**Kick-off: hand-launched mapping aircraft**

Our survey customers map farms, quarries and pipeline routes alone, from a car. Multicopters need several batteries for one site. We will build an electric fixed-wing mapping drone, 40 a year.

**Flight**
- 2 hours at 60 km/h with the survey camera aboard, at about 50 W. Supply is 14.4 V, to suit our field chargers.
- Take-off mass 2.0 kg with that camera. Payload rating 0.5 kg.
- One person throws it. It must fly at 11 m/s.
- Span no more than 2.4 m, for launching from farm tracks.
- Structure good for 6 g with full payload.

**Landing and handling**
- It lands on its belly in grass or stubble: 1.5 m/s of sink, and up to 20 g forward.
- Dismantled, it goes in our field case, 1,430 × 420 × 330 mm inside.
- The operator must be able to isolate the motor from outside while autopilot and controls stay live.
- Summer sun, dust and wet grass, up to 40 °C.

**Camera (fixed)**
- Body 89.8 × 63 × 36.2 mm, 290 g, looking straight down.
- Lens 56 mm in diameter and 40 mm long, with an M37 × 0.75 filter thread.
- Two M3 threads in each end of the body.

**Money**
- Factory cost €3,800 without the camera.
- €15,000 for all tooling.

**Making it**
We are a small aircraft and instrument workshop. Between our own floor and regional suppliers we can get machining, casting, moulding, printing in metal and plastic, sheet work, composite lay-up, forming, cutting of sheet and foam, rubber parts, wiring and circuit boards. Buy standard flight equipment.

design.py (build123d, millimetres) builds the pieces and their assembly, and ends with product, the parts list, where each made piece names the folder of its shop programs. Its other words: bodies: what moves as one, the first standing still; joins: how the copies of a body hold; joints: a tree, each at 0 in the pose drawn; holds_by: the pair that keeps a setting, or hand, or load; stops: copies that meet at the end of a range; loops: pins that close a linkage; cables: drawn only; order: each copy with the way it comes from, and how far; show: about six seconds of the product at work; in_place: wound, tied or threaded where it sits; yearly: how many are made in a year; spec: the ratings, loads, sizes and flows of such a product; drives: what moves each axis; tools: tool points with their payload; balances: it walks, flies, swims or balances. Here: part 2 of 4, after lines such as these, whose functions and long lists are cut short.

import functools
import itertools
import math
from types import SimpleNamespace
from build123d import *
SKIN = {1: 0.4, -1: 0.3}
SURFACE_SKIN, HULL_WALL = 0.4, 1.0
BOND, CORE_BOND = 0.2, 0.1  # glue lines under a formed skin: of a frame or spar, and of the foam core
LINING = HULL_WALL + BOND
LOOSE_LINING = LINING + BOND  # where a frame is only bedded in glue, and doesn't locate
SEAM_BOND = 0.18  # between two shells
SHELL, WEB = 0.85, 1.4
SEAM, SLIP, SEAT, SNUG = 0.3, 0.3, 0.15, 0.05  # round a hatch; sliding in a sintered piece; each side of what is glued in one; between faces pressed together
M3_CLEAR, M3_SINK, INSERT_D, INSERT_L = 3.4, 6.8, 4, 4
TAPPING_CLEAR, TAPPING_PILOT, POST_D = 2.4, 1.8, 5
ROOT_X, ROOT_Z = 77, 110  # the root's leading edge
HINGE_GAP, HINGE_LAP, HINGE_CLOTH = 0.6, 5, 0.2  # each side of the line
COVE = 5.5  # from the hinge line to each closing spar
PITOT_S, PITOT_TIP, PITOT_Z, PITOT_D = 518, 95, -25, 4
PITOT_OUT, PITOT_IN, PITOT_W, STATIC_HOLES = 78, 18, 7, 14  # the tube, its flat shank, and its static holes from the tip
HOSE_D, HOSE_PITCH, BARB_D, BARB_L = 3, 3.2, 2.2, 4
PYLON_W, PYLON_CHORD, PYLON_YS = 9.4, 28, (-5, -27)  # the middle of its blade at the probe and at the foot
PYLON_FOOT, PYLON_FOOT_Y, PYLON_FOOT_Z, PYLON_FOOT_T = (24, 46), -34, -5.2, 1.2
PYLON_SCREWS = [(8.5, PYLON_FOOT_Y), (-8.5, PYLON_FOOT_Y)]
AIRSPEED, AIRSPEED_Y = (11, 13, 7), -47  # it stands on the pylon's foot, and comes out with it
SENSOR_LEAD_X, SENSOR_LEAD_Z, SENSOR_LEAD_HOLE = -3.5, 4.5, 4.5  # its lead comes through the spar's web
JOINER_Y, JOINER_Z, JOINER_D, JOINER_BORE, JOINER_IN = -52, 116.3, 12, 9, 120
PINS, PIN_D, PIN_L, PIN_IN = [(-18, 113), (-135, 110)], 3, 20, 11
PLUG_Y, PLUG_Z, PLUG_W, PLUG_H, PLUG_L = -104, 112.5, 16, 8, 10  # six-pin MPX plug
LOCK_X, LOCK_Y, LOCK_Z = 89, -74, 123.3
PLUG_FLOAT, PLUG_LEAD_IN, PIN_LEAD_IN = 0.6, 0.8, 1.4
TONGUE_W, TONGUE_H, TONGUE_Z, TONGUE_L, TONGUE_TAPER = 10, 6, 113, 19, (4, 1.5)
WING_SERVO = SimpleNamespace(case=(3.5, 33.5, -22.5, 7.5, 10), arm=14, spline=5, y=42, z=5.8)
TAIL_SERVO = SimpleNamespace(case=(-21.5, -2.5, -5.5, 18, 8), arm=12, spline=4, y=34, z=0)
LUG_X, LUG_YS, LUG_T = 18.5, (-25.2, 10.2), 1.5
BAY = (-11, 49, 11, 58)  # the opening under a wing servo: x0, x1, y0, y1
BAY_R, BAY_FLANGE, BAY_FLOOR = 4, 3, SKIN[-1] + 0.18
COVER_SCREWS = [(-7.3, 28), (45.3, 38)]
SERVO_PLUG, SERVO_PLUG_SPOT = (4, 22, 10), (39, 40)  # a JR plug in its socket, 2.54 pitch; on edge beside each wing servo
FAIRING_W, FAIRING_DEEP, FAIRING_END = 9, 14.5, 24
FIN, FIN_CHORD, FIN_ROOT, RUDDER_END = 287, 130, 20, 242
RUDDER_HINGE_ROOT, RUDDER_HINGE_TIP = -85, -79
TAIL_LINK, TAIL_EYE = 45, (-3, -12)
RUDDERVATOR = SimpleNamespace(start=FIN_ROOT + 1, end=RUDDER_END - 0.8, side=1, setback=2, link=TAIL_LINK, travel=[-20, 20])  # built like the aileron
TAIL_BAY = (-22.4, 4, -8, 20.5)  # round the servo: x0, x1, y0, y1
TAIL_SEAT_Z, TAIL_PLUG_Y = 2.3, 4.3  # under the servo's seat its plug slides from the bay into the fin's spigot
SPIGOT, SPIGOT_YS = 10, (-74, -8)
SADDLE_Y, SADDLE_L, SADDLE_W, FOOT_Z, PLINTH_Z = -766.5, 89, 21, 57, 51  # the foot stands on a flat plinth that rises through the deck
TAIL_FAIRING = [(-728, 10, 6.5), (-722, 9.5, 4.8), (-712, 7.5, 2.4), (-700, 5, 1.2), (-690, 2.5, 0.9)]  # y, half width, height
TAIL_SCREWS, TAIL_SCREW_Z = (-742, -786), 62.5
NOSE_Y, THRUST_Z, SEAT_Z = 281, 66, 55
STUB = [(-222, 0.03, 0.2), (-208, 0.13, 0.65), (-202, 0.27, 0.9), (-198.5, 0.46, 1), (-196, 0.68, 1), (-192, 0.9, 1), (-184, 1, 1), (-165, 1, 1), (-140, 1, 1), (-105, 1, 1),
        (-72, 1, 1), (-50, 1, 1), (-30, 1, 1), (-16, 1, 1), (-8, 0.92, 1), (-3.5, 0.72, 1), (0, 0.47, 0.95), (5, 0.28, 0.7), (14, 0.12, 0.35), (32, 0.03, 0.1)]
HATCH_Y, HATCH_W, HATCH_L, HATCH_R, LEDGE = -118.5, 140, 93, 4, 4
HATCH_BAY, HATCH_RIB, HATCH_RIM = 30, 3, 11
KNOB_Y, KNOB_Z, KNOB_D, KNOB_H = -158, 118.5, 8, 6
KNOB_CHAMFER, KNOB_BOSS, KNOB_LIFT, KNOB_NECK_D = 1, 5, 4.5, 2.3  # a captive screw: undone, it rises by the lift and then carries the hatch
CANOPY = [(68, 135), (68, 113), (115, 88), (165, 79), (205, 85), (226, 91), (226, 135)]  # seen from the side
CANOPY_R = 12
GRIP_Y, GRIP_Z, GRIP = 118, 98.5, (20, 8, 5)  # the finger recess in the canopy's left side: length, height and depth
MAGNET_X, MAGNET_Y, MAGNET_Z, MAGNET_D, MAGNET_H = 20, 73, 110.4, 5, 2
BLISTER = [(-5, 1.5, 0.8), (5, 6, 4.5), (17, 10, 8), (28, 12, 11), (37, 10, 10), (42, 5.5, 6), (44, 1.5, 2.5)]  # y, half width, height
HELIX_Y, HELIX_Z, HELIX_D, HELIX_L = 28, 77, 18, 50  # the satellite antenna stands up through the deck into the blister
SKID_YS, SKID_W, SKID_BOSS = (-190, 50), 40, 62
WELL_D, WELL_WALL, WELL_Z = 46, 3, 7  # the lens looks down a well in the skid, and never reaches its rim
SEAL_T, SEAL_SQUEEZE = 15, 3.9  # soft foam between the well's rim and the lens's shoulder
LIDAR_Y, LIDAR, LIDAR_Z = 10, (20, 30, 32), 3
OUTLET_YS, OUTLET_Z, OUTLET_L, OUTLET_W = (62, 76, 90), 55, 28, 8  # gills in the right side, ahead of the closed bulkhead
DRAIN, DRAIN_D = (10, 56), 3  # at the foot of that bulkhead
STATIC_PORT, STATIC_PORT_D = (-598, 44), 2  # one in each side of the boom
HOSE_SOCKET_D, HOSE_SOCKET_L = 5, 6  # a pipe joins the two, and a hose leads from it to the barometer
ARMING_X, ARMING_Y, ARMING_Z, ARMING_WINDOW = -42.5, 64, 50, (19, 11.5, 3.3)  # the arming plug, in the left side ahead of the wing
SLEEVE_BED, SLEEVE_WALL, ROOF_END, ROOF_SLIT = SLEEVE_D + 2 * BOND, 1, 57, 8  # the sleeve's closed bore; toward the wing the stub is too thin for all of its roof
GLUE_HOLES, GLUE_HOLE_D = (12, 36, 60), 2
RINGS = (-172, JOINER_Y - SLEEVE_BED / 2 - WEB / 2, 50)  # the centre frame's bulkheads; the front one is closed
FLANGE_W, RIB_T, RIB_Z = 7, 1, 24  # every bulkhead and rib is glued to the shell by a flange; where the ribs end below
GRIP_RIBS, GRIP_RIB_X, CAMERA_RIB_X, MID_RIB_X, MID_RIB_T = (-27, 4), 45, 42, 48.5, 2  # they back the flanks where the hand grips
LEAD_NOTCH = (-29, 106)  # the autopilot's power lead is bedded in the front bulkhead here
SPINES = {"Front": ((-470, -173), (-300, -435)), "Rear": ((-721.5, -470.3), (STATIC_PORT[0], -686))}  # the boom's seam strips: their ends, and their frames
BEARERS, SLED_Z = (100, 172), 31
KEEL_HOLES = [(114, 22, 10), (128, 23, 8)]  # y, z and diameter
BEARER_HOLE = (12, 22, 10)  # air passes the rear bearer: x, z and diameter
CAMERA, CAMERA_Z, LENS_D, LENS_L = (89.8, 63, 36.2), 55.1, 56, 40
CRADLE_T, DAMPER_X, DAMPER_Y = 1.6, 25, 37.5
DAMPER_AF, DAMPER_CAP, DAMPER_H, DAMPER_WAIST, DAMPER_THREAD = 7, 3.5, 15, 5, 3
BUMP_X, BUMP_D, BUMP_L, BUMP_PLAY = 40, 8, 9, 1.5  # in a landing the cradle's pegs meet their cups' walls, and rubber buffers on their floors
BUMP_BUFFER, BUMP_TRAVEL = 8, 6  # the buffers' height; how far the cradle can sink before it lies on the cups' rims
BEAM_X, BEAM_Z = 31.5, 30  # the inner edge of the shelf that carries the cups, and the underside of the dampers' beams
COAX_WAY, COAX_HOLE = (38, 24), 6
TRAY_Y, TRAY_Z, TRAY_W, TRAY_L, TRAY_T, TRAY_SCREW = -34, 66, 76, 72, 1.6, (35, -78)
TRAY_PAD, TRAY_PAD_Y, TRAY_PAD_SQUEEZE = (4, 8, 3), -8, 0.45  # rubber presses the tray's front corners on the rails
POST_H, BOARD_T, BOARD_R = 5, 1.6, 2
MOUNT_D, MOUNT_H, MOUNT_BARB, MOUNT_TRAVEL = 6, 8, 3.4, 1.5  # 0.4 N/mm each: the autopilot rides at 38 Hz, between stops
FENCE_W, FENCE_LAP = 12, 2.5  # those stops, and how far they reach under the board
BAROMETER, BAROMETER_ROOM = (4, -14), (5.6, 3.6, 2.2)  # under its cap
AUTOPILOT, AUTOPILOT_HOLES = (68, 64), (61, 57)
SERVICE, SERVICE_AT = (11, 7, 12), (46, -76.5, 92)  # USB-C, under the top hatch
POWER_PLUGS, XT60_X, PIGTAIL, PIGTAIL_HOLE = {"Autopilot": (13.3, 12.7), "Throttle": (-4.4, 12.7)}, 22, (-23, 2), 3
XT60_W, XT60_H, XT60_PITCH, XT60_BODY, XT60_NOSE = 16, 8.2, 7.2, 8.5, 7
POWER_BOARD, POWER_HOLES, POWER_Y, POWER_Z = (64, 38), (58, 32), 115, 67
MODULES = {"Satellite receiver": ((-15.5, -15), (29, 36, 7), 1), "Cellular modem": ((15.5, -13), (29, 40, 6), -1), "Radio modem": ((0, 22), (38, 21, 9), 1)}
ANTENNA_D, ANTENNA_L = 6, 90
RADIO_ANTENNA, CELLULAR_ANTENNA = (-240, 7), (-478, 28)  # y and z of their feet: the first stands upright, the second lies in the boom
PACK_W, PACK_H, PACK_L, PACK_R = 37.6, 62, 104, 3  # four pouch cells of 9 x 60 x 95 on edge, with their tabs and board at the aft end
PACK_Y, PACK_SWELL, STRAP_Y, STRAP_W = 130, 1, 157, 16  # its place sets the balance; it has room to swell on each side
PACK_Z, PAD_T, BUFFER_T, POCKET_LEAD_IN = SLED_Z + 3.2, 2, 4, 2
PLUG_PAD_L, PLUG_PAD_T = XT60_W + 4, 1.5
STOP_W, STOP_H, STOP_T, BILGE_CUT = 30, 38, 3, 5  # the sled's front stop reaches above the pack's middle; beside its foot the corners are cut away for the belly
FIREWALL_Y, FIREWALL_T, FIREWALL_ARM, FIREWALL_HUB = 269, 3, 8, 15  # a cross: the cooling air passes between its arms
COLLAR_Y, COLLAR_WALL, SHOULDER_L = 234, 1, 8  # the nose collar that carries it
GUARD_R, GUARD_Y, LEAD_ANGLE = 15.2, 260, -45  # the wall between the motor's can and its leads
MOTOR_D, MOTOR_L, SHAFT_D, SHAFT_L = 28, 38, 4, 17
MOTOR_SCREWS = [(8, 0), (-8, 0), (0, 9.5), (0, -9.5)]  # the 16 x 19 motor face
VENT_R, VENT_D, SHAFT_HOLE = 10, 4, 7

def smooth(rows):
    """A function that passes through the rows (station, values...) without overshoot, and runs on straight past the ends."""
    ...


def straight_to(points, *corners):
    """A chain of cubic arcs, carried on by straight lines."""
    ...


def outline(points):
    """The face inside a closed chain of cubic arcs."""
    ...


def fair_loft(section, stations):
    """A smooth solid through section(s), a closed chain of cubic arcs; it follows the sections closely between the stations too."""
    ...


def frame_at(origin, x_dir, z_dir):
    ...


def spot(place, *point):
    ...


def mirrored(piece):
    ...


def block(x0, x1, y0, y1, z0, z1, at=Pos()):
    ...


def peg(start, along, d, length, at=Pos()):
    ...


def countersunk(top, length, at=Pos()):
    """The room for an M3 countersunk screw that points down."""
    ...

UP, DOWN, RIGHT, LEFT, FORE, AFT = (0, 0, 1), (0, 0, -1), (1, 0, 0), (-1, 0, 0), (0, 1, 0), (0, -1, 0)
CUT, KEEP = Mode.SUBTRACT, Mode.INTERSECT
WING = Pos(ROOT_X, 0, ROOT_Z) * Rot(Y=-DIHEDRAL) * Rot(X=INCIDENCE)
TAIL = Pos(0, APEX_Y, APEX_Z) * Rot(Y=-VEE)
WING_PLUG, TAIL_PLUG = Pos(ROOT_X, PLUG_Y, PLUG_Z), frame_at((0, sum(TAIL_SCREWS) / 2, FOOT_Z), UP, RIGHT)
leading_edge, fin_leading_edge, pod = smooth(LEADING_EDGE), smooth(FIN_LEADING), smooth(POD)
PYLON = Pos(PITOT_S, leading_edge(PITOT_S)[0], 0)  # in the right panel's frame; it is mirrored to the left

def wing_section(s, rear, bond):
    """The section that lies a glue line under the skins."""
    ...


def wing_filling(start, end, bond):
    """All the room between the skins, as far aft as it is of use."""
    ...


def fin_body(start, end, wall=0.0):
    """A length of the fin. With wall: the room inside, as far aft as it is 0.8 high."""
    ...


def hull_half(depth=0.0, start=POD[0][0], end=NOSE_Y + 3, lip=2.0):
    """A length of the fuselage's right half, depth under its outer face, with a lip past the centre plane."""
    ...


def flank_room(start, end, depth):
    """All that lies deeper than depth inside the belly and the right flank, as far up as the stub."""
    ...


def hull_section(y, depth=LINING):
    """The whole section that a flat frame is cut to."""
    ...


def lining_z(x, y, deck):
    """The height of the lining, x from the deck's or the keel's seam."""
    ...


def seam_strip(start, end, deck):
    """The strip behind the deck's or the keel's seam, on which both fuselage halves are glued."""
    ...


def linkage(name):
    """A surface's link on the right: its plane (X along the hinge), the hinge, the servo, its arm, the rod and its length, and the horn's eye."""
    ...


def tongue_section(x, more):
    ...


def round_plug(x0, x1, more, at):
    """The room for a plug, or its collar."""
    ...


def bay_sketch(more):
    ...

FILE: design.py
@functools.cache
def make_servo_frame():
    x0, x1, y0, y1, _ = WING_SERVO.case
    y0, y1, floor, seat = y0 + WING_SERVO.y - SLIP, y1 + WING_SERVO.y + SLIP, BAY_FLOOR, WING_SERVO.z + LUG_T / 2
    (plug_w, plug_l), plug_top, plug = (size / 2 + SLIP for size in SERVO_PLUG[:2]), floor + SERVO_PLUG[2] + SEAT, Pos(SERVO_PLUG_SPOT)
    with BuildPart() as frame:
        extrude(Pos(0, 0, floor) * bay_sketch(BAY_FLANGE), SHELL)
        add(block(x0 - 1, x1 + SLIP + 1, y0 - 1, y1 + 1, floor, seat))
        for y in LUG_YS:
            add(block(LUG_X - 4.5, LUG_X + 4.5, WING_SERVO.y + y - 3.8, WING_SERVO.y + y + 3.8, floor, seat + 4.4))
        with Locations(*[(x, y, floor) for x, y in COVER_SCREWS]):
            Cylinder(POST_D / 2, 6.5, align=(Align.CENTER, Align.CENTER, Align.MIN))
        add(block(-plug_w - SHELL, plug_w + SHELL, -plug_l - SHELL, plug_l + SHELL, floor, plug_top + SHELL, plug))
        add(block(-plug_w, plug_w, -plug_l, plug_l, 0, plug_top, plug), mode=CUT)
        add(block(-plug_w, plug_w, y0 + 3 - SERVO_PLUG_SPOT[1], BAY[3] - 1 - SERVO_PLUG_SPOT[1], 0, plug_top - 1, plug), mode=CUT)  # the leads at both its ends
        add(block(x1, SERVO_PLUG_SPOT[0], y0 + 3, y0 + 8, 0, 20), mode=CUT)
        add(block(-4, x1 + SLIP, y0, y1, 0, 20), mode=CUT)
        add(block(-4, x0, y0 + 8, y1 + 4, 0, 20), mode=CUT)
        add(block(LUG_X - 3.4, LUG_X + 3.4, WING_SERVO.y + LUG_YS[0] - 2.8, WING_SERVO.y + LUG_YS[1] + 2.8, 0, seat), mode=CUT)
        with Locations(*[(LUG_X, WING_SERVO.y + y) for y in LUG_YS], *COVER_SCREWS):
            Hole(TAPPING_PILOT / 2)
    return frame.part


def fairing(wall):
    """The blister over a servo's arm, open aft."""
    with BuildPart() as blister:
        with BuildSketch(Plane.YZ):
            with Locations((WING_SERVO.y, 0)):
                Ellipse(BAY[3] - 1 - WING_SERVO.y - wall, FAIRING_DEEP - wall)
            with Locations((WING_SERVO.y, 0)):
                Rectangle(40, 40, align=(Align.MAX, Align.CENTER), mode=CUT)
                Rectangle(WING_SERVO.y - BAY[2] - 1 + 2 * wall, 2 * (FAIRING_DEEP - wall), align=(Align.MAX, Align.CENTER))
        extrude(amount=FAIRING_W / 2 - wall, both=True)
        fillet([e for e in blister.edges() if abs(e.center().X) > 1 and e.center().Y > BAY[2] + 2], 2.5 - wall)
        if not wall:
            with BuildSketch(Plane.YZ):
                Polygon((BAY[2], 0), (BAY[2], -FAIRING_DEEP - 1), (FAIRING_END + 1, -FAIRING_DEEP - 1), align=None)
            extrude(amount=FAIRING_W, both=True, mode=CUT)
        add(block(-10, 10, 0, 80, 0.2 + wall, 20), mode=CUT)
    return blister.part


@functools.cache
def make_servo_cover():
    with BuildPart() as cover:
        extrude(Pos(0, 0, BAY_FLOOR - SHELL) * bay_sketch(-SEAM), SHELL)
        add(fairing(0))
        add(fairing(SHELL), mode=CUT)
        with Locations(*COVER_SCREWS):
            Hole(TAPPING_CLEAR / 2)
    return cover.part


def pylon_foot(more=0.0):
    with BuildSketch() as foot:
        with Locations((0, PYLON_FOOT_Y)):
            RectangleRounded(PYLON_FOOT[0] + 2 * more, PYLON_FOOT[1] + 2 * more, 8 + more)
    return foot.sketch


def pylon_well(wall=0.0):
    """The room in the wing for the sensor, its hoses and its lead's slack."""
    half = AIRSPEED[0] / 2 + SLIP + wall
    return block(-half, half, AIRSPEED_Y - AIRSPEED[1] / 2 - 1 - wall, PYLON_FOOT_Y + PYLON_FOOT[1] / 2 - 4 + wall, PYLON_FOOT_Z - 1, 20)


def make_pitot_mount():
    """A well that is glued to both skins, with a flat plinth that comes down through the lower one."""
    ends = PITOT_S - PYLON_FOOT[0], PITOT_S + PYLON_FOOT[0]
    room, inside = (PYLON.inverse() * wing_filling(*ends, bond) for bond in (BOND, BOND + SHELL + 0.1))
    with BuildPart() as flange:
        extrude(pylon_foot(BAY_FLANGE), 2 * PYLON_FOOT_Z)
        add(inside, mode=CUT)
    with BuildPart() as mount:
        add([flange.part, pylon_well(SHELL)])
        add(room, mode=KEEP)
        add(extrude(pylon_foot(), PYLON_FOOT_Z, mode=Mode.PRIVATE) - inside)
        for x, y in PYLON_SCREWS:
            add(peg((x, y, PYLON_FOOT_Z), UP, POST_D, 6.5))
            add(peg((x, y, PYLON_FOOT_Z), UP, TAPPING_PILOT, 7), mode=CUT)
        add(pylon_well(), mode=CUT)
        add(peg((SENSOR_LEAD_X, AIRSPEED_Y, SENSOR_LEAD_Z), AFT, SENSOR_LEAD_HOLE, AIRSPEED[1]), mode=CUT)
    return mirrored(mount.part)


def probe_section(y, width, height):
    """A flat oval across the probe's axis."""
    return Pos(0, y, PITOT_Z) * Rot(X=90) * Rot(Z=90) * slot(width, height)


def make_pylon():
    """A hollow blade, raked forward. It carries probe, hoses and sensor, so the hoses go on and off on the bench."""
    nose, under = PITOT_TIP - PITOT_OUT, PYLON_FOOT_Z - PYLON_FOOT_T
    stop, wall = nose - PITOT_IN, (PYLON_W - PITOT_W) / 2
    blade = lambda w: [Pos(0, y, z) * slot(PYLON_CHORD - 3.4 * w, PYLON_W - 2 * w - 0.2) for y, z in zip(PYLON_YS, (PITOT_Z, under))]
    tail = PYLON_YS[0] - PYLON_CHORD / 2
    with BuildPart() as duct:
        loft(blade(1))
        extrude(blade(1)[1], PYLON_FOOT_T + 1, dir=UP)
        add(block(-PYLON_W, PYLON_W, stop - 1, nose, PITOT_Z - 1, PITOT_Z + PITOT_D / 2 + wall), mode=CUT)
    with BuildPart() as pylon:
        extrude(Pos(0, 0, under) * pylon_foot(), PYLON_FOOT_T)
        loft(blade(0))
        loft([probe_section(nose, PYLON_W, PITOT_D + 2 * wall), probe_section(tail, PYLON_W, PITOT_D + 2 * wall), probe_section(tail - 8, 3, 2)], ruled=True)
        add(duct.part, mode=CUT)
        extrude(probe_section(stop, PITOT_W + 2 * SEAT, PITOT_D + 2 * SEAT), PITOT_IN, dir=FORE, mode=CUT)
        extrude(probe_section(stop, HOSE_PITCH + HOSE_D + 0.4, HOSE_D + 0.4), stop - tail - 3, dir=AFT, mode=CUT)
        for x, y in PYLON_SCREWS:
            add(peg((x, y, PYLON_FOOT_Z), DOWN, TAPPING_CLEAR, PYLON_FOOT_T), mode=CUT)
    return pylon.part


# ================================================================ tail

RUDDER_LINE = frame_at((0, RUDDER_HINGE_ROOT, 0), (RUDDER_END, RUDDER_HINGE_TIP - RUDDER_HINGE_ROOT, 0), UP)
TAIL_SERVO_PLUG = frame_at((TAIL_SERVO.case[0] - SLIP - SERVO_PLUG[2], TAIL_PLUG_Y, 0), DOWN, RIGHT)  # seen from the servo


def tail_servo_place():
    return linkage("ruddervator").plane * Pos(0, TAIL_SERVO.y, 0)


def tail_bay(more=0.0):
    """The opening for a tail servo, in the fin's outer face."""
    x0, x1, y0, y1 = TAIL_BAY
    return block(x0 - more, x1 + more, y0 - more, y1 + more, -10, 0, tail_servo_place())


@functools.cache
def make_fin():
    servo, (x0, x1, y0, y1, _) = tail_servo_place(), TAIL_SERVO.case
    room = fin_body(FIN_ROOT + 2, FIN - 19, SHELL)
    with BuildPart() as hollow:
        add(room)
        add(block(0, RUDDER_END + 1, COVE, COVE + SHELL, -10, 10, RUDDER_LINE), mode=CUT)  # closing spar
        add(block(RUDDER_END, RUDDER_END + SHELL + 0.5, -FIN_CHORD, RUDDER_HINGE_TIP + COVE + SHELL, -10, 10), mode=CUT)  # end rib
        add(block(x1 + 8, 165, y1 - 4, y1 - 4 + SHELL, -10, 10, servo * Rot(Z=-6)), mode=CUT)  # main spar
        add(block(x0, TAIL_BAY[1] + 1, TAIL_BAY[2] - SHELL, TAIL_BAY[3] + SHELL, -10, 10, servo)  # the servo's seat
            - block(x0 - 1, TAIL_BAY[1] + 2, y0 - SEAT, y1 + SEAT, -11, 11, servo) - block(x0 - 1, TAIL_BAY[1] + 2, TAIL_BAY[2], TAIL_BAY[3], -11, TAIL_SEAT_Z, servo), mode=CUT)
    (thick, length, _), holder = (size / 2 + SLIP for size in SERVO_PLUG), servo * TAIL_SERVO_PLUG
    with BuildPart() as clip:  # takes the inner edge of the servo's plug; the servo shuts it in
        add(block(-10, 10, -length - SHELL, length + SHELL, -SLIP - SHELL, 3, holder))
        add(block(-thick, thick, -length, length, -SLIP, 4, holder), mode=CUT)
        add(fin_body(0, FIN_ROOT, 1.5 * SHELL + SEAT), mode=KEEP)
    with BuildPart() as fin:
        add(fin_body(FIN_ROOT, FIN))
        add(fin_body(FIN_ROOT - SPIGOT, FIN_ROOT + 1, SHELL + SEAT) & block(0, 40, *SPIGOT_YS, -10, 10))
        add(hollow.part, mode=CUT)
        add(fin_body(0, FIN_ROOT + 2.5, 2 * SHELL + SEAT) & block(0, 40, SPIGOT_YS[0] + 1, SPIGOT_YS[1] - 1, -10, 10), mode=CUT)
        add(clip.part)
        add(block(0, 300, -80, HINGE_GAP, -10, 10, RUDDER_LINE) & block(0, RUDDER_END, -200, 0, -20, 20), mode=CUT)
        add(tail_bay() - fin_body(FIN_ROOT, TAIL_LINK + 10, SHELL + SNUG), mode=CUT)
    return fin.part


@functools.cache
def make_tail_servo_cover():
    x0, x1, y0, y1, thickness = TAIL_SERVO.case
    with BuildPart() as cover:
        add(fin_body(FIN_ROOT, TAIL_LINK + 10))
        add(tail_bay(-SEAM), mode=KEEP)
        add(fin_body(FIN_ROOT, TAIL_LINK + 10, SHELL) - block(x0 + 2, x1 - 2, y0 + 2, y1 - 2, -10, -thickness / 2 - SNUG, tail_servo_place()), mode=CUT)
        add(block(-1.3, 1.3, -5.5, 6.5, -10, 0, tail_servo_place()), mode=CUT)  # the arm's slot
    return cover.part


def make_doubler():
    """Brings a ruddervator's hinged skin to the fin's thickness."""
    with BuildPart() as doubler:
        with BuildSketch():
            with Locations((RUDDERVATOR.start, -HINGE_GAP)):
                Rectangle(RUDDERVATOR.end - RUDDERVATOR.start, HINGE_LAP - HINGE_GAP, align=(Align.MIN, Align.MAX))
        extrude(amount=SURFACE_SKIN / 2, both=True)
    return doubler.part


def make_saddle():
    """The middle of the V, with its foot."""
    foot = lambda wall: Solid.make_loft([Wire((Pos(0, SADDLE_Y, z) * slot(SADDLE_L + grow - 2 * wall, SADDLE_W + 3 * grow - 2 * wall)).outer_wire()) for z, grow in ((FOOT_Z - bool(wall), 0), (FOOT_Z + 22, 2))], ruled=True)
    with BuildPart() as saddle:
        add(foot(0))
        add(foot(1.2), mode=CUT)
        for y in TAIL_SCREWS:  # these ribs hand the screws' pull to the foot's rim
            add(block(0, SADDLE_W / 2 - 0.4, y - WEB / 2, y + WEB / 2, FOOT_Z, FOOT_Z + 14))
        add(block(-50, 50, -200, 50, 0, 50, TAIL), mode=CUT)
        add(TAIL * fin_body(-8, FIN_ROOT - 0.1))
        add(TAIL * fin_body(-10, FIN_ROOT - 1, SHELL), mode=CUT)
        add(TAIL * (fin_body(FIN_ROOT - 2, FIN_ROOT + 1, SHELL + 0.03) & block(0, 40, SPIGOT_YS[0] - SLIP, SPIGOT_YS[1] + SLIP, -10, 10)), mode=CUT)
        for y in TAIL_SCREWS:
            add(peg((0, y, FOOT_Z), UP, 8.4, 25) - (block(-50, 50, -200, 50, 0, 50, TAIL) - TAIL * fin_body(-9, FIN_ROOT, SHELL / 2)))
        for y in TAIL_SCREWS:
            add(peg((0, y, FOOT_Z - 1), UP, M3_CLEAR, 10), mode=CUT)
            add(peg((0, y, TAIL_SCREW_Z), UP, 6.4, 30), mode=CUT)
        add(round_plug(0, PLUG_L - 2, 1, TAIL_PLUG))
        add(round_plug(-1, PLUG_L, SEAT, TAIL_PLUG), mode=CUT)
        split(bisect_by=Plane.YZ)
        mirror(about=Plane.YZ)
    return saddle.part


def slot(length, width):
    """A slot's face, lying fore and aft."""
    with BuildSketch() as face:
        SlotOverall(length, width, rotation=90)
    return face.sketch.face()


# ================================================================ fuselage

def hatch_sketch(more=0.0):
    with BuildSketch() as hatch:
        with Locations((0, HATCH_Y)):
            RectangleRounded(HATCH_W + 2 * more, HATCH_L + 2 * more, max(HATCH_R + more, 1))
    return hatch.sketch


def canopy_sketch(more=0.0):
    """Seen from the right: X is the aircraft's Y."""
    with BuildSketch() as canopy:
        Polygon(*CANOPY, align=None)
        fillet(canopy.vertices(), CANOPY_R)
        if more:
            offset(amount=more)
    return canopy.sketch


def deck_cuts():
    """The openings on top for the tail's plinth and the satellite antenna."""
    with BuildSketch() as cuts:
        with Locations((0, SADDLE_Y - 8)):
            SlotOverall(SADDLE_L + 16 + 2 * BOND, SADDLE_W + 2 * BOND, rotation=90)
        with Locations((0, HELIX_Y)):
            Circle(HELIX_D / 2 + 0.5)
    return cuts.sketch


def belly_cuts(more=0.0):
    """The openings underneath for the camera and the height sensor."""
    with BuildSketch() as cuts:
        with Locations((0, HATCH_Y)):
            Circle(WELL_D / 2 + WELL_WALL + 0.5 + more)
        with Locations((0, LIDAR_Y)):
            RectangleRounded(LIDAR[0] + 6 + 2 * more, LIDAR[1] + 6 + 2 * more, 4 + more)
    return cuts.sketch


def side_cuts(on_left):
    """The arming plug's window, or the cooling air's gills, which lie clear of the ground. X is the aircraft's Y."""
    with BuildSketch() as cuts:
        if on_left:
            with Locations((ARMING_Y, ARMING_Z)):
                RectangleRounded(*ARMING_WINDOW)
        else:
            with Locations(*[(y, OUTLET_Z) for y in OUTLET_YS]):
                SlotOverall(OUTLET_L, OUTLET_W, rotation=90)
    return cuts.sketch


@functools.cache
def hull_shell():
    with BuildPart() as half:
        add(hull_half())
        add(hull_half(HULL_WALL), mode=CUT)
        add(block(SEAM_BOND / 2, ROOT_X - BOND, -900, NOSE_Y, -10, 200), mode=KEEP)
        extrude(Pos(0, 0, 108) * hatch_sketch(), 30, mode=CUT)
        extrude(Plane.YZ * canopy_sketch(), ROOT_X, both=True, mode=CUT)
        extrude(Pos(0, 0, PLINTH_Z) * deck_cuts(), 90, mode=CUT)
        extrude(belly_cuts(), 10, both=True, mode=CUT)
        add(peg((*DRAIN, 0), UP, DRAIN_D, 15), mode=CUT)
        add(peg((0, *STATIC_PORT), RIGHT, STATIC_PORT_D, 30), mode=CUT)
    return half.part


def make_fuselage_half(on_left=False):
    with BuildPart() as half:
        add(hull_shell())
        extrude(Plane.YZ * side_cuts(on_left), ROOT_X, mode=CUT)
    return mirrored(half.part) if on_left else half.part


def hull_panel(outer, inner, region):
    """The part of the right side between two depths that lies in region."""
    box = region.bounding_box()
    ends = box.min.Y - 3, box.max.Y + 3
    with BuildPart() as panel:
        add(hull_half(outer, *ends))
        add(region, mode=KEEP)
        if inner is not None:
            add(hull_half(inner, *ends), mode=CUT)
    return panel.part


def ring_window(y, top, side=None, bilge=None):
    """The opening in a bulkhead or rib, side from the centre plane; by default it leaves an even rim."""
    width, _, _, keel, *_ = pod(y)
    with BuildPart() as window:
        with BuildSketch(Plane.XZ.offset(-y)) as shape:
            with Locations((0, keel + 7)):
                Rectangle(2 * (side or width - 7), top - keel - 7, align=(Align.CENTER, Align.MIN))
            fillet(shape.vertices().group_by(Axis.Y)[0], bilge or width - 20)
            fillet(shape.vertices().group_by(Axis.Y)[-1], 8)
        extrude(amount=2 * WEB, both=True)
    return window.part


def rib(y, inner, thickness=RIB_T, foot=RIB_Z):
    """An upright web from inner out to the flank. It runs out at its foot, and follows the stub to the root rib at its head."""
    with BuildPart() as web:
        with BuildSketch(Plane.XZ.offset(-y)):
            Polygon((inner, foot), (ROOT_X, foot), (ROOT_X, 140), (HATCH_W / 2 - LEDGE, 140), (HATCH_W / 2 - LEDGE, 109), (inner + 9, 106), (inner, 97), align=None)
        extrude(amount=thickness / 2, both=True)
    return web.part


DAMPER_Z = CAMERA_Z - CRADLE_T - DAMPER_H
DAMPERS = [(x, HATCH_Y + y) for x in (DAMPER_X, -DAMPER_X) for y in (DAMPER_Y, -DAMPER_Y)]
CUP_FLOOR, CUP_RIM = CAMERA_Z - CRADLE_T - BUMP_L - BUMP_PLAY - BUMP_BUFFER, CAMERA_Z - CRADLE_T - BUMP_TRAVEL
HOOD_Z = TRAY_Z + TRAY_T + TRAY_PAD[2] - TRAY_PAD_SQUEEZE
KNOB_SEAT_Z = KNOB_Z - KNOB_BOSS

KNOB_NECK, KNOB_SHANK = KNOB_BOSS + KNOB_LIFT, KNOB_BOSS + KNOB_LIFT + INSERT_L
ARMING = Pos(ARMING_X, ARMING_Y, ARMING_Z)


def frame_flanges():
    """The lands on which the shell is glued: round the bulkheads, along the ribs and the shelves, and inside the stub's end. They are cut to the shell later."""
    rear, main, front = RINGS
    half, depth, camera_ribs = FLANGE_W / 2, LOOSE_LINING + SHELL + 0.05, (HATCH_Y - DAMPER_Y, HATCH_Y + DAMPER_Y)
    with BuildPart() as flanges:
        for y, foot in ((rear + half - WEB / 2, 0), (main, 0), *((y, RIB_Z) for y in (*camera_ribs, *GRIP_RIBS))):
            add(block(0, ROOT_X - 1, y - half, y + half, foot, 106))
        add(block(BEAM_X, ROOT_X - 1, HATCH_Y - half, HATCH_Y + half, 0, 106))
        add(block(BEAM_X, ROOT_X - 1, *camera_ribs, DAMPER_Z - half, DAMPER_Z + half))
        add(flank_room(rear - 3, GRIP_RIBS[-1] + 8, depth), mode=CUT)
        add(block(0, ROOT_X, front - FLANGE_W, front, 0, 140) - hull_half(depth, front - FLANGE_W - 3, front + 3))
        with BuildPart(mode=Mode.PRIVATE) as stub:
            add(block(ROOT_X - FLANGE_W, ROOT_X, rear, -10, 90, 140))
            add(Solid.extrude(Pos(-2 * FLANGE_W) * WING * outline(wing_section(0, rear - 5, depth - SKIN[1] + 0.3)), (4 * FLANGE_W, 0, 0)), mode=CUT)
        add(stub.part)
    return flanges.part


def make_centre_frame():
    """Bulkheads and ribs with their flanges, the wing's carry-through and root ribs, the hatch's ledge, the deck's seam strip, and the mounts of camera, avionics, antenna and sockets."""
    rear, main, front = RINGS
    bed, rail, cup, nose = SLEEVE_BED / 2, TRAY_W / 2 + SLIP, BUMP_D + 2 * BUMP_PLAY, GRIP_RIBS[-1]
    with BuildPart() as arming:  # drawn on the right, and mirrored
        add(hull_panel(LOOSE_LINING, None, block(-ARMING_X - XT60_BODY - 1.2, 60, front, ARMING_Y + XT60_W / 2 + 2, ARMING_Z - XT60_H / 2 - 2, ARMING_Z + XT60_H / 2 + 2)))
        add(block(30, 60, front + 1, ARMING_Y - XT60_W / 2 - 1.5, ARMING_Z - XT60_H / 2, ARMING_Z + XT60_H / 2), mode=CUT)
    with BuildPart() as ledge:
        add(block(0, ROOT_X - 1, rear, main, 107, 140) - hull_half(LOOSE_LINING + 1, rear - 3, main + 3))
        extrude(Pos(0, LEDGE, 100) * hatch_sketch(-LEDGE) + Pos(0, 0, 100) * hatch_sketch(-LEDGE), 40, mode=CUT)
    with BuildPart() as frame:
        add([frame_flanges(), ledge.part])
        add(block(0, ROOT_X - 1, rear - WEB / 2, rear + RIB_T - WEB / 2, 0, 140) - ring_window(rear, 104))
        add(block(0, ROOT_X - 1, main - WEB / 2, main + WEB / 2 - SNUG, 0, 140) - ring_window(main, JOINER_Z - bed - WEB))
        add(block(0, ROOT_X - 1, front - SHELL, front, 0, 140))
        add(peg((0, JOINER_Y, JOINER_Z), RIGHT, SLEEVE_BED + 2 * SLEEVE_WALL, ROOT_X - 1))
        add(block(ROOT_X - WEB, ROOT_X, STUB[5][0], -10, 90, 140))
        for y, z in PINS:
            add(peg((ROOT_X, y, z), LEFT, PIN_D + 3.4, PIN_L - PIN_IN))
        add(round_plug(-PLUG_L - 1, 0, PLUG_FLOAT + 1, WING_PLUG))

        # The ribs beside the camera are tied across by the dampers' beams. The middle one stands on the belly, under the cup.
        for y in (HATCH_Y - DAMPER_Y, HATCH_Y + DAMPER_Y):
            add([rib(y, CAMERA_RIB_X, foot=RIB_Z + COAX_HOLE / 2), block(0, ROOT_X, y - WEB / 2, y + WEB / 2, BEAM_Z, DAMPER_Z)])
        add([rib(HATCH_Y, MID_RIB_X, MID_RIB_T, BEAM_Z), block(BEAM_X, ROOT_X, HATCH_Y - WEB / 2, HATCH_Y + WEB / 2, 0, DAMPER_Z)])
        add(block(BEAM_X, ROOT_X, HATCH_Y - DAMPER_Y, HATCH_Y + DAMPER_Y, DAMPER_Z - SHELL, DAMPER_Z))
        add(peg((COAX_WAY[0], HATCH_Y - 2, COAX_WAY[1]), FORE, COAX_HOLE, 4), mode=CUT)
        for y in GRIP_RIBS:
            add(rib(y, GRIP_RIB_X))
        for y in (main, *GRIP_RIBS):
            add(block(rail, ROOT_X, y - RIB_T / 2, y + RIB_T / 2, TRAY_Z - 4, HOOD_Z + 1.4))
        add(block(0, 4.5, rear, KNOB_Y + 4, KNOB_Z - KNOB_SHANK - 1, KNOB_SEAT_Z))
        add(peg((0, HELIX_Y, HELIX_Z - 1.2), UP, HELIX_D + 2 * SEAT + 2, 60) & block(0, 20, 0, 60, 0, 140) - block(5, 20, 0, 60, HELIX_Z + 6, 116))
        add(block(MAGNET_X - RIB_T / 2, MAGNET_X + RIB_T / 2, front, CANOPY[0][0] - 1, MAGNET_Z - 8, 140))
        add(hull_half(LOOSE_LINING, STUB[4][0], CANOPY[0][0] + 3), mode=KEEP)

        add(hull_panel(LINING, None, block(20, 32, rear - WEB, rear + WEB, 0, pod(rear)[3] + 6)))  # the feet that locate it
        add(seam_strip(main, CANOPY[0][0] - 1, True) & block(0, 10, -100, 100, 0, 140))
        loft([tongue_section(ROOT_X + x, more) for x, more in ((-2, 0), (TONGUE_L - TONGUE_TAPER[0], 0), (TONGUE_L, -TONGUE_TAPER[1]))], ruled=True)
        add(block(ROOT_X - FLANGE_W + 1, ROOT_X - 1, LOCK_Y - RIB_T, LOCK_Y + RIB_T, 105, 122))  # backs the tongue
        for x, y in DAMPERS[:2]:
            add([peg((x, y, DAMPER_Z), DOWN, 8.4, 6), block(x, BEAM_X + 6, y - 4, y + 4, DAMPER_Z - SHELL, DAMPER_Z)])
        add(peg((BUMP_X, HATCH_Y, CUP_FLOOR - 1.5), UP, cup + 2.4, CUP_RIM - CUP_FLOOR + 1.5))
        add(peg((BUMP_X, HATCH_Y, CUP_FLOOR), UP, cup, BUMP_BUFFER + BUMP_L), mode=CUT)
        add(Solid.make_cone(cup / 2, cup / 2 + 0.4, 0.4, Plane((BUMP_X, HATCH_Y, CUP_RIM - 0.4))), mode=CUT)

        # The tray slides forward along the rails, under the pads in their hoods, and is screwed down behind.
        add(block(rail - 3, rail + 1, main, nose, TRAY_Z - 1.2, TRAY_Z + TRAY_T))
        add(block(rail - TRAY_PAD[0], rail + 1, TRAY_PAD_Y - 1, nose + RIB_T / 2, TRAY_Z - 1.2, HOOD_Z + 1.4))
        add(block(0, rail, main - 1, nose - RIB_T, TRAY_Z, HOOD_Z), mode=CUT)
        add(block(TRAY_SCREW[0] - 1, rail + 1, TRAY_SCREW[1], main + 1, TRAY_Z - 4, TRAY_Z))
        add([peg((*TRAY_SCREW, TRAY_Z), DOWN, 8, 6), block(TRAY_SCREW[0], CAMERA_RIB_X + 1, HATCH_Y + DAMPER_Y - RIB_T / 2, TRAY_SCREW[1], TRAY_Z - 4, TRAY_Z)])

        add(block(MAGNET_X - 4, MAGNET_X + 4, MAGNET_Y - 8, MAGNET_Y + 4, MAGNET_Z - MAGNET_H - 1.5, MAGNET_Z))
        add(peg((0, HELIX_Y, HELIX_Z), UP, HELIX_D + 2 * SEAT, 60), mode=CUT)
        add(peg((0, HELIX_Y, HELIX_Z + 1), DOWN, HELIX_D - 6, 5), mode=CUT)
        add(peg((0, JOINER_Y, JOINER_Z), RIGHT, SLEEVE_BED, ROOT_X + 1), mode=CUT)
        add(block(ROOF_END, ROOT_X + 1, JOINER_Y - ROOF_SLIT / 2, JOINER_Y + ROOF_SLIT / 2, JOINER_Z, 140), mode=CUT)
        for x in GLUE_HOLES:
            add(peg((x, JOINER_Y, JOINER_Z), DOWN, GLUE_HOLE_D, bed + SLEEVE_WALL + 0.5), mode=CUT)
        for y, z in PINS:
            add(peg((ROOT_X + 1, y, z), LEFT, PIN_D + SLIP, 15), mode=CUT)
            add(Solid.make_cone((PIN_D + SLIP) / 2 + PIN_LEAD_IN, 1, PIN_LEAD_IN + (PIN_D + SLIP) / 2 - 1, Plane((ROOT_X, y, z), z_dir=LEFT)), mode=CUT)
        add(round_plug(-PLUG_L, 1, PLUG_FLOAT, WING_PLUG), mode=CUT)
        add(round_plug(-PLUG_L - 2, 0, -1.5, WING_PLUG), mode=CUT)
        add(peg((0, KNOB_Y, KNOB_SEAT_Z), DOWN, INSERT_D + 1, KNOB_LIFT), mode=CUT)
        for top in [(LOCK_X, LOCK_Y, TONGUE_Z + TONGUE_H / 2), (0, KNOB_Y, KNOB_SEAT_Z - KNOB_LIFT), (*TRAY_SCREW, TRAY_Z), *((x, y, DAMPER_Z) for x, y in DAMPERS[:2])]:
            add(peg(top, DOWN, INSERT_D, DAMPER_Z - BEAM_Z), mode=CUT)
        add(peg((0, KNOB_Y, KNOB_SEAT_Z), UP, KNOB_D + 4 * SEAM, 10), mode=CUT)
        add(peg((MAGNET_X, MAGNET_Y, MAGNET_Z), DOWN, MAGNET_D + 2 * SEAT, MAGNET_H), mode=CUT)
        mirror(about=Plane.YZ)

        add(mirrored(arming.part))
        add(xt60_room(-20, 0, 0.5), mode=CUT)
        add(xt60_room(0, XT60_BODY, SEAT), mode=CUT)
        add(xt60_room(0, XT60_BODY + 2, -1.5), mode=CUT)
        add(block(-2, 2, front - FLANGE_W - 1, front + 1, -2, 30, Pos(LEAD_NOTCH[0], 0, LEAD_NOTCH[1])), mode=CUT)
        width, length, _ = (size / 2 + SEAT for size in SERVICE)
        add(block(-width - 1, width + 1, -length - 1.2, length + 1, -1, 8, Pos(SERVICE_AT)))
        add(block(-width, width, -length, length, 0, 14, Pos(SERVICE_AT)), mode=CUT)
        add(block(-width + 1, width - 1, -length + 1, length - 1, -2, 1, Pos(SERVICE_AT)), mode=CUT)
    return frame.part


def xt60_room(x0, x1, more):
    """A length of the arming socket's seat."""
    return block(x0, x1, -XT60_W / 2 - more, XT60_W / 2 + more, -XT60_H / 2 - more, XT60_H / 2 + more, ARMING)


def make_top_hatch():
    front = HATCH_Y + HATCH_L / 2
    toe = pod(front)[1] - 5
    with BuildPart() as region:
        extrude(Pos(0, 0, 108) * hatch_sketch(-SEAM), 30)
        split(bisect_by=Plane.YZ)
    with BuildPart() as bays:  # it is thinner between its rim and its ribs
        with BuildSketch(Plane.XY.offset(108)):
            with Locations((0, HATCH_Y)), GridLocations(HATCH_BAY + HATCH_RIB, 0, 4, 1):
                RectangleRounded(HATCH_BAY, HATCH_L - 2 * HATCH_RIM, 3)
        extrude(amount=30)
    with BuildPart() as hatch:
        add(hull_panel(0, LOOSE_LINING - SNUG, region.part))
        add(hull_half(SHELL + SNUG, HATCH_Y - HATCH_L / 2, front) & bays.part, mode=CUT)
        add(block(20, 34, front - 5, front - 2.5, toe, toe + 3.6))
        add(block(20, 34, front - 5, front + 4, toe - 1.2, toe + 1))
        add(peg((0, KNOB_Y, KNOB_SEAT_Z), UP, KNOB_D, KNOB_Z - KNOB_SEAT_Z) & block(0, 10, -200, 0, 0, 140))
        add(peg((0, KNOB_Y, KNOB_Z), UP, KNOB_D + 1, 5), mode=CUT)
        add(peg((0, KNOB_Y, KNOB_Z), DOWN, M3_CLEAR, 10), mode=CUT)
        add(peg((0, KNOB_Y, KNOB_SEAT_Z), UP, INSERT_D, INSERT_L), mode=CUT)  # the knob is screwed through this insert, which then keeps it
        mirror(about=Plane.YZ)
    return hatch.part


def make_knob():
    with BuildPart() as knob:
        Cylinder(KNOB_D / 2, KNOB_H, align=(Align.CENTER, Align.CENTER, Align.MIN))
        chamfer(knob.edges().sort_by(Axis.Z)[-1], KNOB_CHAMFER)
        Cylinder(1.5, KNOB_SHANK, align=(Align.CENTER, Align.CENTER, Align.MAX))
        chamfer(knob.edges().sort_by(Axis.Z)[0], 0.4)
        add(peg((0, 0, 0), DOWN, 4, KNOB_NECK) - peg((0, 0, 0), DOWN, KNOB_NECK_D, KNOB_NECK), mode=CUT)
    return knob.part


def make_canopy():
    front, (length, height, depth) = CANOPY[-1][0], GRIP
    recess = lambda wall: block(-depth - wall, 10, -length / 2 - wall, length / 2 + wall, -height / 2 - wall, height / 2 + wall, Pos(pod(GRIP_Y)[0], GRIP_Y, GRIP_Z) * Rot(Z=7))
    with BuildPart() as region:
        extrude(Plane.YZ * canopy_sketch(-SEAM), ROOT_X)
    with BuildPart() as canopy:
        add(hull_panel(0, SHELL + SNUG, region.part))
        add(hull_panel(HULL_WALL / 2, LINING + 1, block(0, 7, front - 10, front - 2.5, 80, 140)))
        add(hull_panel(LINING + 0.3, LINING + 1.5, block(0, 6.5, front - 9, front + 4, 80, 140)))
        for y in (150, 180):  # lips inside the fuselage's sides
            add(hull_panel(HULL_WALL / 2, LINING + 1, block(20, 60, y - 6, y + 6, 84, 89)))
            add(hull_panel(LINING + 0.3, LINING + 1.5, block(20, 60, y - 5.5, y + 5.5, 78, 88)))
        add(hull_panel(HULL_WALL / 2, None, peg((MAGNET_X, MAGNET_Y, MAGNET_Z), UP, MAGNET_D + 2.5, 10)))
        add(peg((MAGNET_X, MAGNET_Y, MAGNET_Z), UP, MAGNET_D + 2 * SEAT, MAGNET_H), mode=CUT)
        mirror(about=Plane.YZ)
        add(mirrored(hull_panel(HULL_WALL / 2, None, recess(1))))
        add(mirrored(recess(0)), mode=CUT)
    return canopy.part


def deck_bump(table, wall=0.0):
    """A fairing on the deck, from rows of y, half width and height. With wall: the room inside."""
    rows = smooth(table)

    def section(y):
        (width, height), deck = rows(y), pod(y)[1]
        lean = [math.hypot(1, b - a) for a, b in zip(rows(y - 0.5), rows(y + 0.5))]
        width, top, foot = width - wall * lean[0], deck + height - wall * lean[1], deck - 2 - wall
        arch = [(width, y, foot), (width, y, foot + 0.55 * (top - foot)), (0.55 * width, y, top), (0, y, top)]
        return straight_to(arch + [(-x, y, z) for x, y, z in arch[-2::-1]], arch[0])

    return fair_loft(section, [y for y, *_ in (table[1:-1] if wall else table)])


def make_blister():
    with BuildPart() as blister:
        add(deck_bump(BLISTER))
        add(deck_bump(BLISTER, 1), mode=CUT)
        add(block(0, 20, -20, 60, 100, 160), mode=KEEP)
        add(hull_half(-SNUG, -12, 52), mode=CUT)
        mirror(about=Plane.YZ)
    return blister.part


def make_tail_fairing():
    """Blends the deck into the tail's foot."""
    with BuildPart() as fairing:
        add(deck_bump(TAIL_FAIRING))
        add(block(0, 20, -740, -680, 40, 80), mode=KEEP)
        add(hull_half(-SNUG, TAIL_FAIRING[0][0] - 5, TAIL_FAIRING[-1][0] + 5), mode=CUT)
        extrude(Pos(0, SADDLE_Y, PLINTH_Z) * slot(SADDLE_L + 3 * SEAM, SADDLE_W + 6 * SEAM), 20, mode=CUT)
        add(block(7, 20, -740, -680, 40, 80), mode=CUT)
        mirror(about=Plane.YZ)
    return fairing.part


def make_skid():
    """The belly's wear strip, with the lens's well and the height sensor's seat."""
    with BuildPart() as region:
        extrude(Pos(0, sum(SKID_YS) / 2, 0) * slot(SKID_YS[1] - SKID_YS[0], SKID_W), 12, both=True)
        add(peg((0, HATCH_Y, -12), UP, SKID_BOSS, 24))
        split(bisect_by=Plane.YZ)
    with BuildPart() as seats:
        extrude(belly_cuts(-0.5), WELL_Z)
        split(bisect_by=Plane.YZ)
    with BuildPart() as skid:
        add(hull_panel(-HULL_WALL, -SNUG, region.part))
        add(hull_panel(-HULL_WALL / 2, None, seats.part))
        add(peg((0, HATCH_Y, -1), UP, WELL_D, WELL_Z + 2), mode=CUT)
        add(block(-1, LIDAR[0] / 2 + SEAT, -LIDAR[1] / 2 - SEAT, LIDAR[1] / 2 + SEAT, 0, 10, Pos(0, LIDAR_Y, LIDAR_Z)), mode=CUT)
        extrude(Pos(0, LIDAR_Y, -1) * slot(LIDAR[1] - 3, LIDAR[0] - 5), 10, mode=CUT)
        mirror(about=Plane.YZ)
    return skid.part


def make_lens_seal():
    """Keeps the belly's dirt out of the fuselage, and the fuselage's off the glass."""
    with BuildPart() as seal:
        with BuildSketch():
            Circle(WELL_D / 2 + WELL_WALL + 0.5)
            Circle(WELL_D / 2 - 1, mode=CUT)
        extrude(amount=SEAL_T)
    return seal.part


def boom_frame(y):
    width, top, _, keel, *_ = pod(y)
    with BuildPart() as frame:
        with BuildSketch(Plane(across(y))):
            add(hull_section(y - 0.5))
            with Locations((0, (top + keel) / 2)):
                Ellipse(width - 5.5, (top - keel) / 2 - 5.5, mode=CUT)
        extrude(amount=0.5, both=True)
    return frame.part


def antenna_place(name):
    """The foot of a spine's antenna, whose Z runs along it."""
    return Pos(0, *RADIO_ANTENNA) if name == "Front" else across(CELLULAR_ANTENNA[0]) * Pos(0, CELLULAR_ANTENNA[1])


def make_spine(name):
    """A length of the boom's two seam strips, with the frames between them, an antenna's saddles, open to the right, and the static ports' pipe."""
    (start, end), frames = SPINES[name]
    antenna = antenna_place(name)
    with BuildPart() as spine:
        for deck in (True, False):
            add(seam_strip(start, end, deck))
        for y in frames:
            add(boom_frame(y))
        if STATIC_PORT[0] in frames:
            pipe = hull_panel(LINING + SNUG, None, peg((0, *STATIC_PORT), RIGHT, HOSE_SOCKET_D, 30))
            add([pipe, mirrored(pipe), peg((0, *STATIC_PORT), FORE, HOSE_SOCKET_D - 0.2, HOSE_SOCKET_L + 2)])
            add([peg((-30, *STATIC_PORT), RIGHT, HOSE_D + SLIP, 60), peg((0, *STATIC_PORT), FORE, HOSE_D, HOSE_SOCKET_L + 2)], mode=CUT)
        for along, deck in ((3, False), (ANTENNA_L - 3, name == "Front")):
            _, y, z = spot(antenna, 0, 0, along)
            add(block(-ANTENNA_D / 2 - 1.5, 1, y - 4.5, y + 4.5, *sorted((z + (-4 if deck else 4), lining_z(0, y, deck) + (-1.2 if deck else 1.2)))) + peg((-1, y, z), UP if deck else DOWN, 2, abs(lining_z(0, y, deck) - z) - 0.5))
        add(peg((0, 0, -SEAT), UP, ANTENNA_D + 2 * SNUG, ANTENNA_L + 2 * SEAT, antenna), mode=CUT)
        add(block(0, 5, -ANTENNA_D / 2 - SNUG, ANTENNA_D / 2 + SNUG, -SEAT, ANTENNA_L + SEAT, antenna), mode=CUT)
    return spine.part


def make_firewall():
    with BuildPart() as firewall:
        with BuildSketch():
            with Locations((0, THRUST_Z)):
                Circle(FIREWALL_HUB / 2)
                Rectangle(60, FIREWALL_ARM)
                Rectangle(FIREWALL_ARM, 60)
            add(hull_section(FIREWALL_Y + FIREWALL_T, LOOSE_LINING), mode=KEEP)
            with Locations((0, THRUST_Z)):
                Circle(SHAFT_HOLE / 2, mode=CUT)
                with Locations(*MOTOR_SCREWS):
                    Circle(M3_CLEAR / 2, mode=CUT)
        extrude(amount=FIREWALL_T / 2, both=True)
    return firewall.part


def make_nose_collar():
    """Laps the nose's seams. The firewall's arms lie in its notches, on shoulders that pilot the motor and take a blow on the nose."""
    face, arm, pilot = on_shaft(FIREWALL_Y), FIREWALL_ARM / 2, MOTOR_D / 2 + 0.8
    turns = [face * Rot(Z=turn) for turn in (-90, 0, 90)]
    guard = on_shaft(COLLAR_Y) * Rot(Z=-LEAD_ANGLE)
    with BuildPart() as collar:
        add(hull_half(LINING + COLLAR_WALL, COLLAR_Y - 3, NOSE_Y))
        for place in turns:
            add(block(pilot, 40, -arm, arm, -SHOULDER_L, 0, place), mode=CUT)
    with BuildPart() as mount:
        add(hull_panel(LINING, None, block(0, 40, COLLAR_Y, FIREWALL_Y + FIREWALL_T, 20, 110)))
        add(collar.part, mode=CUT)
        for place in turns:
            add(block(0, 40, -arm - SEAT, arm + SEAT, 0, FIREWALL_T + 1, place), mode=CUT)
        mirror(about=Plane.YZ)
        length = GUARD_Y - COLLAR_Y
        add((peg((0, 0, 0), UP, 2 * (GUARD_R + SHELL), length, guard) - peg((0, 0, 0), UP, 2 * GUARD_R, length, guard)) & block(0, 20, -6.5, 6.5, 0, length, guard))
        add(hull_panel(LINING + COLLAR_WALL / 2, None, block(GUARD_R - 0.8, 40, 5.5, 6.5, 0, length, guard)))
    return mount.part


def make_tail_post():
    """Stands in the boom's end, and rises through the deck as a flat plinth under the whole rim of the tail's foot."""
    front, rear = TAIL_SCREWS
    with BuildPart() as post:
        for y in TAIL_SCREWS:
            add(block(0, 15, y - WEB / 2, y + WEB / 2, 20, PLINTH_Z + 1))
        add(hull_half(LINING + SNUG, rear - 5, front + 5), mode=KEEP)
        add(hull_panel(LOOSE_LINING, None, block(SADDLE_W / 2 - 1.4, 15, rear, front + 8, PLINTH_Z - 4, PLINTH_Z + 1)))  # glued to the boom's sides
        mirror(about=Plane.YZ)
        add(seam_strip(rear - 10, SPINES["Rear"][0][0] - SLIP, False))
        with BuildSketch(Plane.XY.offset(PLINTH_Z + BOND)):
            with Locations((0, SADDLE_Y)):
                SlotOverall(SADDLE_L, SADDLE_W, rotation=90)
                SlotOverall(SADDLE_L - 3, SADDLE_W - 3, rotation=90, mode=CUT)
            with Locations(*[(0, y) for y in TAIL_SCREWS]):
                Rectangle(SADDLE_W - 1, WEB)
            with Locations((0, (front + rear) / 2)):
                Rectangle(WEB, front - rear)
        extrude(amount=FOOT_Z - PLINTH_Z - BOND)
        for y in TAIL_SCREWS:
            add(peg((0, y, FOOT_Z), DOWN, 8, 8))
            add(peg((0, y, FOOT_Z), DOWN, INSERT_D, 6.5), mode=CUT)
        add(peg((0, front + 5, 40), AFT, 10, 10), mode=CUT)  # the leads' way
        add(round_plug(-PLUG_L + 2, 0, 1, TAIL_PLUG))
        add(round_plug(-PLUG_L, 1, SEAT, TAIL_PLUG), mode=CUT)
    return post.part


def make_nose_keel():
    """Two bearers for the battery's sled, on a spine that stands on the strip behind the belly's seam."""
    with BuildPart() as keel:
        for y in BEARERS:
            add(block(0, 60, y - WEB / 2, y + WEB / 2, 0, SLED_Z))
        add(hull_half(LINING, BEARERS[0] - 5, BEARERS[1] + 5), mode=KEEP)
        add(hull_panel(LOOSE_LINING, None, block(0, WEB / 2, *BEARERS, 0, SLED_Z - 1)))
        for y in BEARERS:  # the inserts' bosses; the front one stands on the strip
            add(hull_panel(LOOSE_LINING + BOND, None, peg((0, y, SLED_Z), DOWN, 8, 10) & block(0, 5, y - 5, y + 5, 0, SLED_Z)))
        x, z, d = BEARER_HOLE
        add(peg((x, BEARERS[0] + 5, z), AFT, d, 10), mode=CUT)
        for y, z, d in KEEL_HOLES:
            add(peg((-1, y, z), RIGHT, d, 3), mode=CUT)
        mirror(about=Plane.YZ)
        add(seam_strip(RINGS[2] + WEB, COLLAR_Y - SLIP, False))
        for y in BEARERS:
            add(peg((0, y, SLED_Z), DOWN, INSERT_D, INSERT_L + 1.5), mode=CUT)
    return keel.part


# ================================================================ equipment mounts and boards

SLED_WALL = PACK_W / 2 + PACK_SWELL + 1.2
POWER = frame_at((-SLED_WALL - POST_H, POWER_Y, POWER_Z), AFT, LEFT)  # the power board's underside
TRAY = Pos(0, TRAY_Y, TRAY_Z)
PILOT = TRAY * Pos(0, 0, TRAY_T + MOUNT_H)  # the autopilot's underside


def corners(pitch):
    return [(x * pitch[0] / 2, y * pitch[1] / 2) for x in (1, -1) for y in (1, -1)]


def module_holes(name):
    _, (width, length, _), diagonal = MODULES[name]
    return [(k * (width / 2 - 3), k * diagonal * (length / 2 - 3)) for k in (1, -1)]


def module_place(name):
    return TRAY * Pos(*MODULES[name][0], -POST_H) * Rot(X=180)


def make_sled():
    rear, front, floor = PACK_Y - PACK_L / 2 - SLIP - BUFFER_T, PACK_Y + PACK_L / 2 + SLIP, PACK_Z - 1.2
    walls_end, top, stop_top = POWER_Y + POWER_BOARD[0] / 2, POWER_Z + POWER_BOARD[1] / 2, PACK_Z + STOP_H
    with BuildPart() as sled:
        add(block(-SLED_WALL, SLED_WALL, rear - 1.2, walls_end, floor, top))
        add(block(-SLED_WALL, SLED_WALL, walls_end, front + STOP_T, floor, stop_top))  # the stop that takes a landing, and the cheeks that tie it back
        add(block(-SLED_WALL, SLED_WALL, BEARERS[1] - 5, front + STOP_T, floor, PACK_Z + BILGE_CUT), mode=CUT)
        add(block(-STOP_W / 2, STOP_W / 2, front, front + STOP_T, SLED_Z, stop_top))
        for y, end in zip(BEARERS, (BEARERS[0] + 5, front)):
            add(block(-STOP_W / 2, STOP_W / 2, y - 5, end, SLED_Z, PACK_Z))
        add(block(-SLED_WALL + 1.2, SLED_WALL - 1.2, rear, front, PACK_Z, 100), mode=CUT)
        add(block(-SLED_WALL + 4, SLED_WALL - 4, rear - 2, rear + 1, PACK_Z + 16, 100), mode=CUT)
        with BuildSketch(Plane.YZ):  # lead-in on the stop
            Polygon((front, stop_top - 2 * POCKET_LEAD_IN), (front + POCKET_LEAD_IN, stop_top), (front, stop_top), align=None)
        extrude(amount=SLED_WALL - 1.2, both=True, mode=CUT)
        add(block(-30, 30, POWER_Y - 16, POWER_Y + 16, POWER_Z - 7, POWER_Z + 7), mode=CUT)  # air
        add(block(-30, -PACK_W / 2, POWER_Y - 23, POWER_Y + 23, POWER_Z - 13, POWER_Z + 13), mode=CUT)
        extrude(Pos(0, (BEARERS[0] + STRAP_Y) / 2 - 2, floor) * slot(36, 18), 2, dir=UP, mode=CUT)
        for x, y in corners(POWER_HOLES):
            add(peg((x, y, 0), DOWN, POST_D, POST_H + 0.5, POWER))
            add(peg((x, y, 0), DOWN, TAPPING_PILOT, POST_H + 2, POWER), mode=CUT)
        for y in BEARERS:
            add(countersunk((0, y, PACK_Z - 0.1), 5), mode=CUT)
    return sled.part


def make_battery_pad():
    with BuildPart() as pad:
        with BuildSketch():
            RectangleRounded(PACK_W - 8, PACK_L - 8, 4)
        extrude(amount=PAD_T)
    return pad.part


def make_plug_pad():
    """Taped on top of the pack; it keeps the plug from chafing the pouches."""
    with BuildPart() as pad:
        with BuildSketch():
            RectangleRounded(PACK_W - 2 * PACK_R, PLUG_PAD_L, 2)
        extrude(amount=PLUG_PAD_T)
    return pad.part


def make_battery_buffer():
    """Foam behind the pack cushions its head. Its Z is the aircraft's X, and its top slopes as a lead-in."""
    with BuildPart() as buffer:
        with BuildSketch():
            Polygon((0, 0), (16, 0), (16, BUFFER_T - POCKET_LEAD_IN), (16 - 2 * POCKET_LEAD_IN, BUFFER_T + SLIP), (0, BUFFER_T + SLIP), align=None)
        extrude(amount=5, both=True)
    return buffer.part


def make_tray():
    """The autopilot floats above it on rubber, between two fences; the modules hang under it on posts."""
    edge, under = AUTOPILOT[1] / 2, TRAY_T + MOUNT_H
    with BuildPart() as tray:
        with BuildSketch():
            RectangleRounded(TRAY_W, TRAY_L, 2)
            with Locations(*[(k * (TRAY_W / 2 - 3.5), TRAY_SCREW[1] - TRAY_Y + 5) for k in (1, -1)]):
                RectangleRounded(7, 18, 2)
            with Locations(*[(k * TRAY_SCREW[0], TRAY_SCREW[1] - TRAY_Y) for k in (1, -1)]):
                Circle(M3_CLEAR / 2, mode=CUT)
            with Locations(*corners(AUTOPILOT_HOLES)):
                Circle(TAPPING_CLEAR / 2, mode=CUT)
            with Locations(*[(x, y) for (x, y), *_ in MODULES.values()]):
                RectangleRounded(18, 14, 3, mode=CUT)
        extrude(amount=TRAY_T)
        with BuildSketch(Plane.YZ):
            Polygon((edge - FENCE_LAP, TRAY_T), (edge + MOUNT_TRAVEL + WEB, TRAY_T), (edge + MOUNT_TRAVEL + WEB, under + BOARD_T), (edge + MOUNT_TRAVEL, under + BOARD_T),
                    (edge + MOUNT_TRAVEL, under - MOUNT_TRAVEL), (edge - FENCE_LAP, under - MOUNT_TRAVEL), align=None)
            mirror(about=Plane.YZ)
        extrude(amount=FENCE_W / 2, both=True)
        posts = [spot(TRAY.inverse() * module_place(name), x, y, 0) for name in MODULES for x, y in module_holes(name)]
        for top in posts:
            add(peg(top, UP, POST_D, POST_H))
        for top in posts:
            add(peg(top, UP, TAPPING_PILOT, POST_H + 0.6), mode=CUT)
    return tray.part


def make_tray_pad():
    """Hangs in a rail's hood. Its Z is the aircraft's X, and its rear slopes as a lead-in."""
    width, length, height = TRAY_PAD
    with BuildPart() as pad:
        with BuildSketch():
            Polygon((0, 0), (0, 1 - height), (3, -height), (length, -height), (length, 0), align=None)
        extrude(amount=width / 2, both=True)
    return pad.part


def make_barometer_cap():
    """Sealed to the board over the barometer, which then feels only the static ports."""
    width, length, height = BAROMETER_ROOM
    with BuildPart() as cap:
        add(make_case((width + 2, length + 2, height + 1)))
        add(peg((0, 0, height + 1), UP, HOSE_SOCKET_D, HOSE_SOCKET_L))
        add(block(-width / 2, width / 2, -length / 2, length / 2, 0, height), mode=CUT)
        add(peg((0, 0, height + 1), UP, HOSE_D, HOSE_SOCKET_L), mode=CUT)
        Hole(STATIC_PORT_D / 2)
    return cap.part

def board(size, holes):
    with BuildPart() as laminate:
        with BuildSketch():
            RectangleRounded(*size, BOARD_R)
            with Locations(*corners(holes)):
                Circle(TAPPING_CLEAR / 2, mode=CUT)
        extrude(amount=BOARD_T)
    return laminate.part


def make_autopilot():
    return board(AUTOPILOT, AUTOPILOT_HOLES)


def make_power_board():
    with BuildPart() as laminate:
        add(board(POWER_BOARD, POWER_HOLES))
        with Locations(PIGTAIL), GridLocations(XT60_PITCH, 0, 2, 1):
            Hole(PIGTAIL_HOLE / 2)
    return laminate.part


def hexagon(across_flats):
    """Its flats face fore and aft."""
    with BuildSketch() as face:
        RegularPolygon(across_flats / 2, 6, major_radius=False)
    return face.sketch.face()
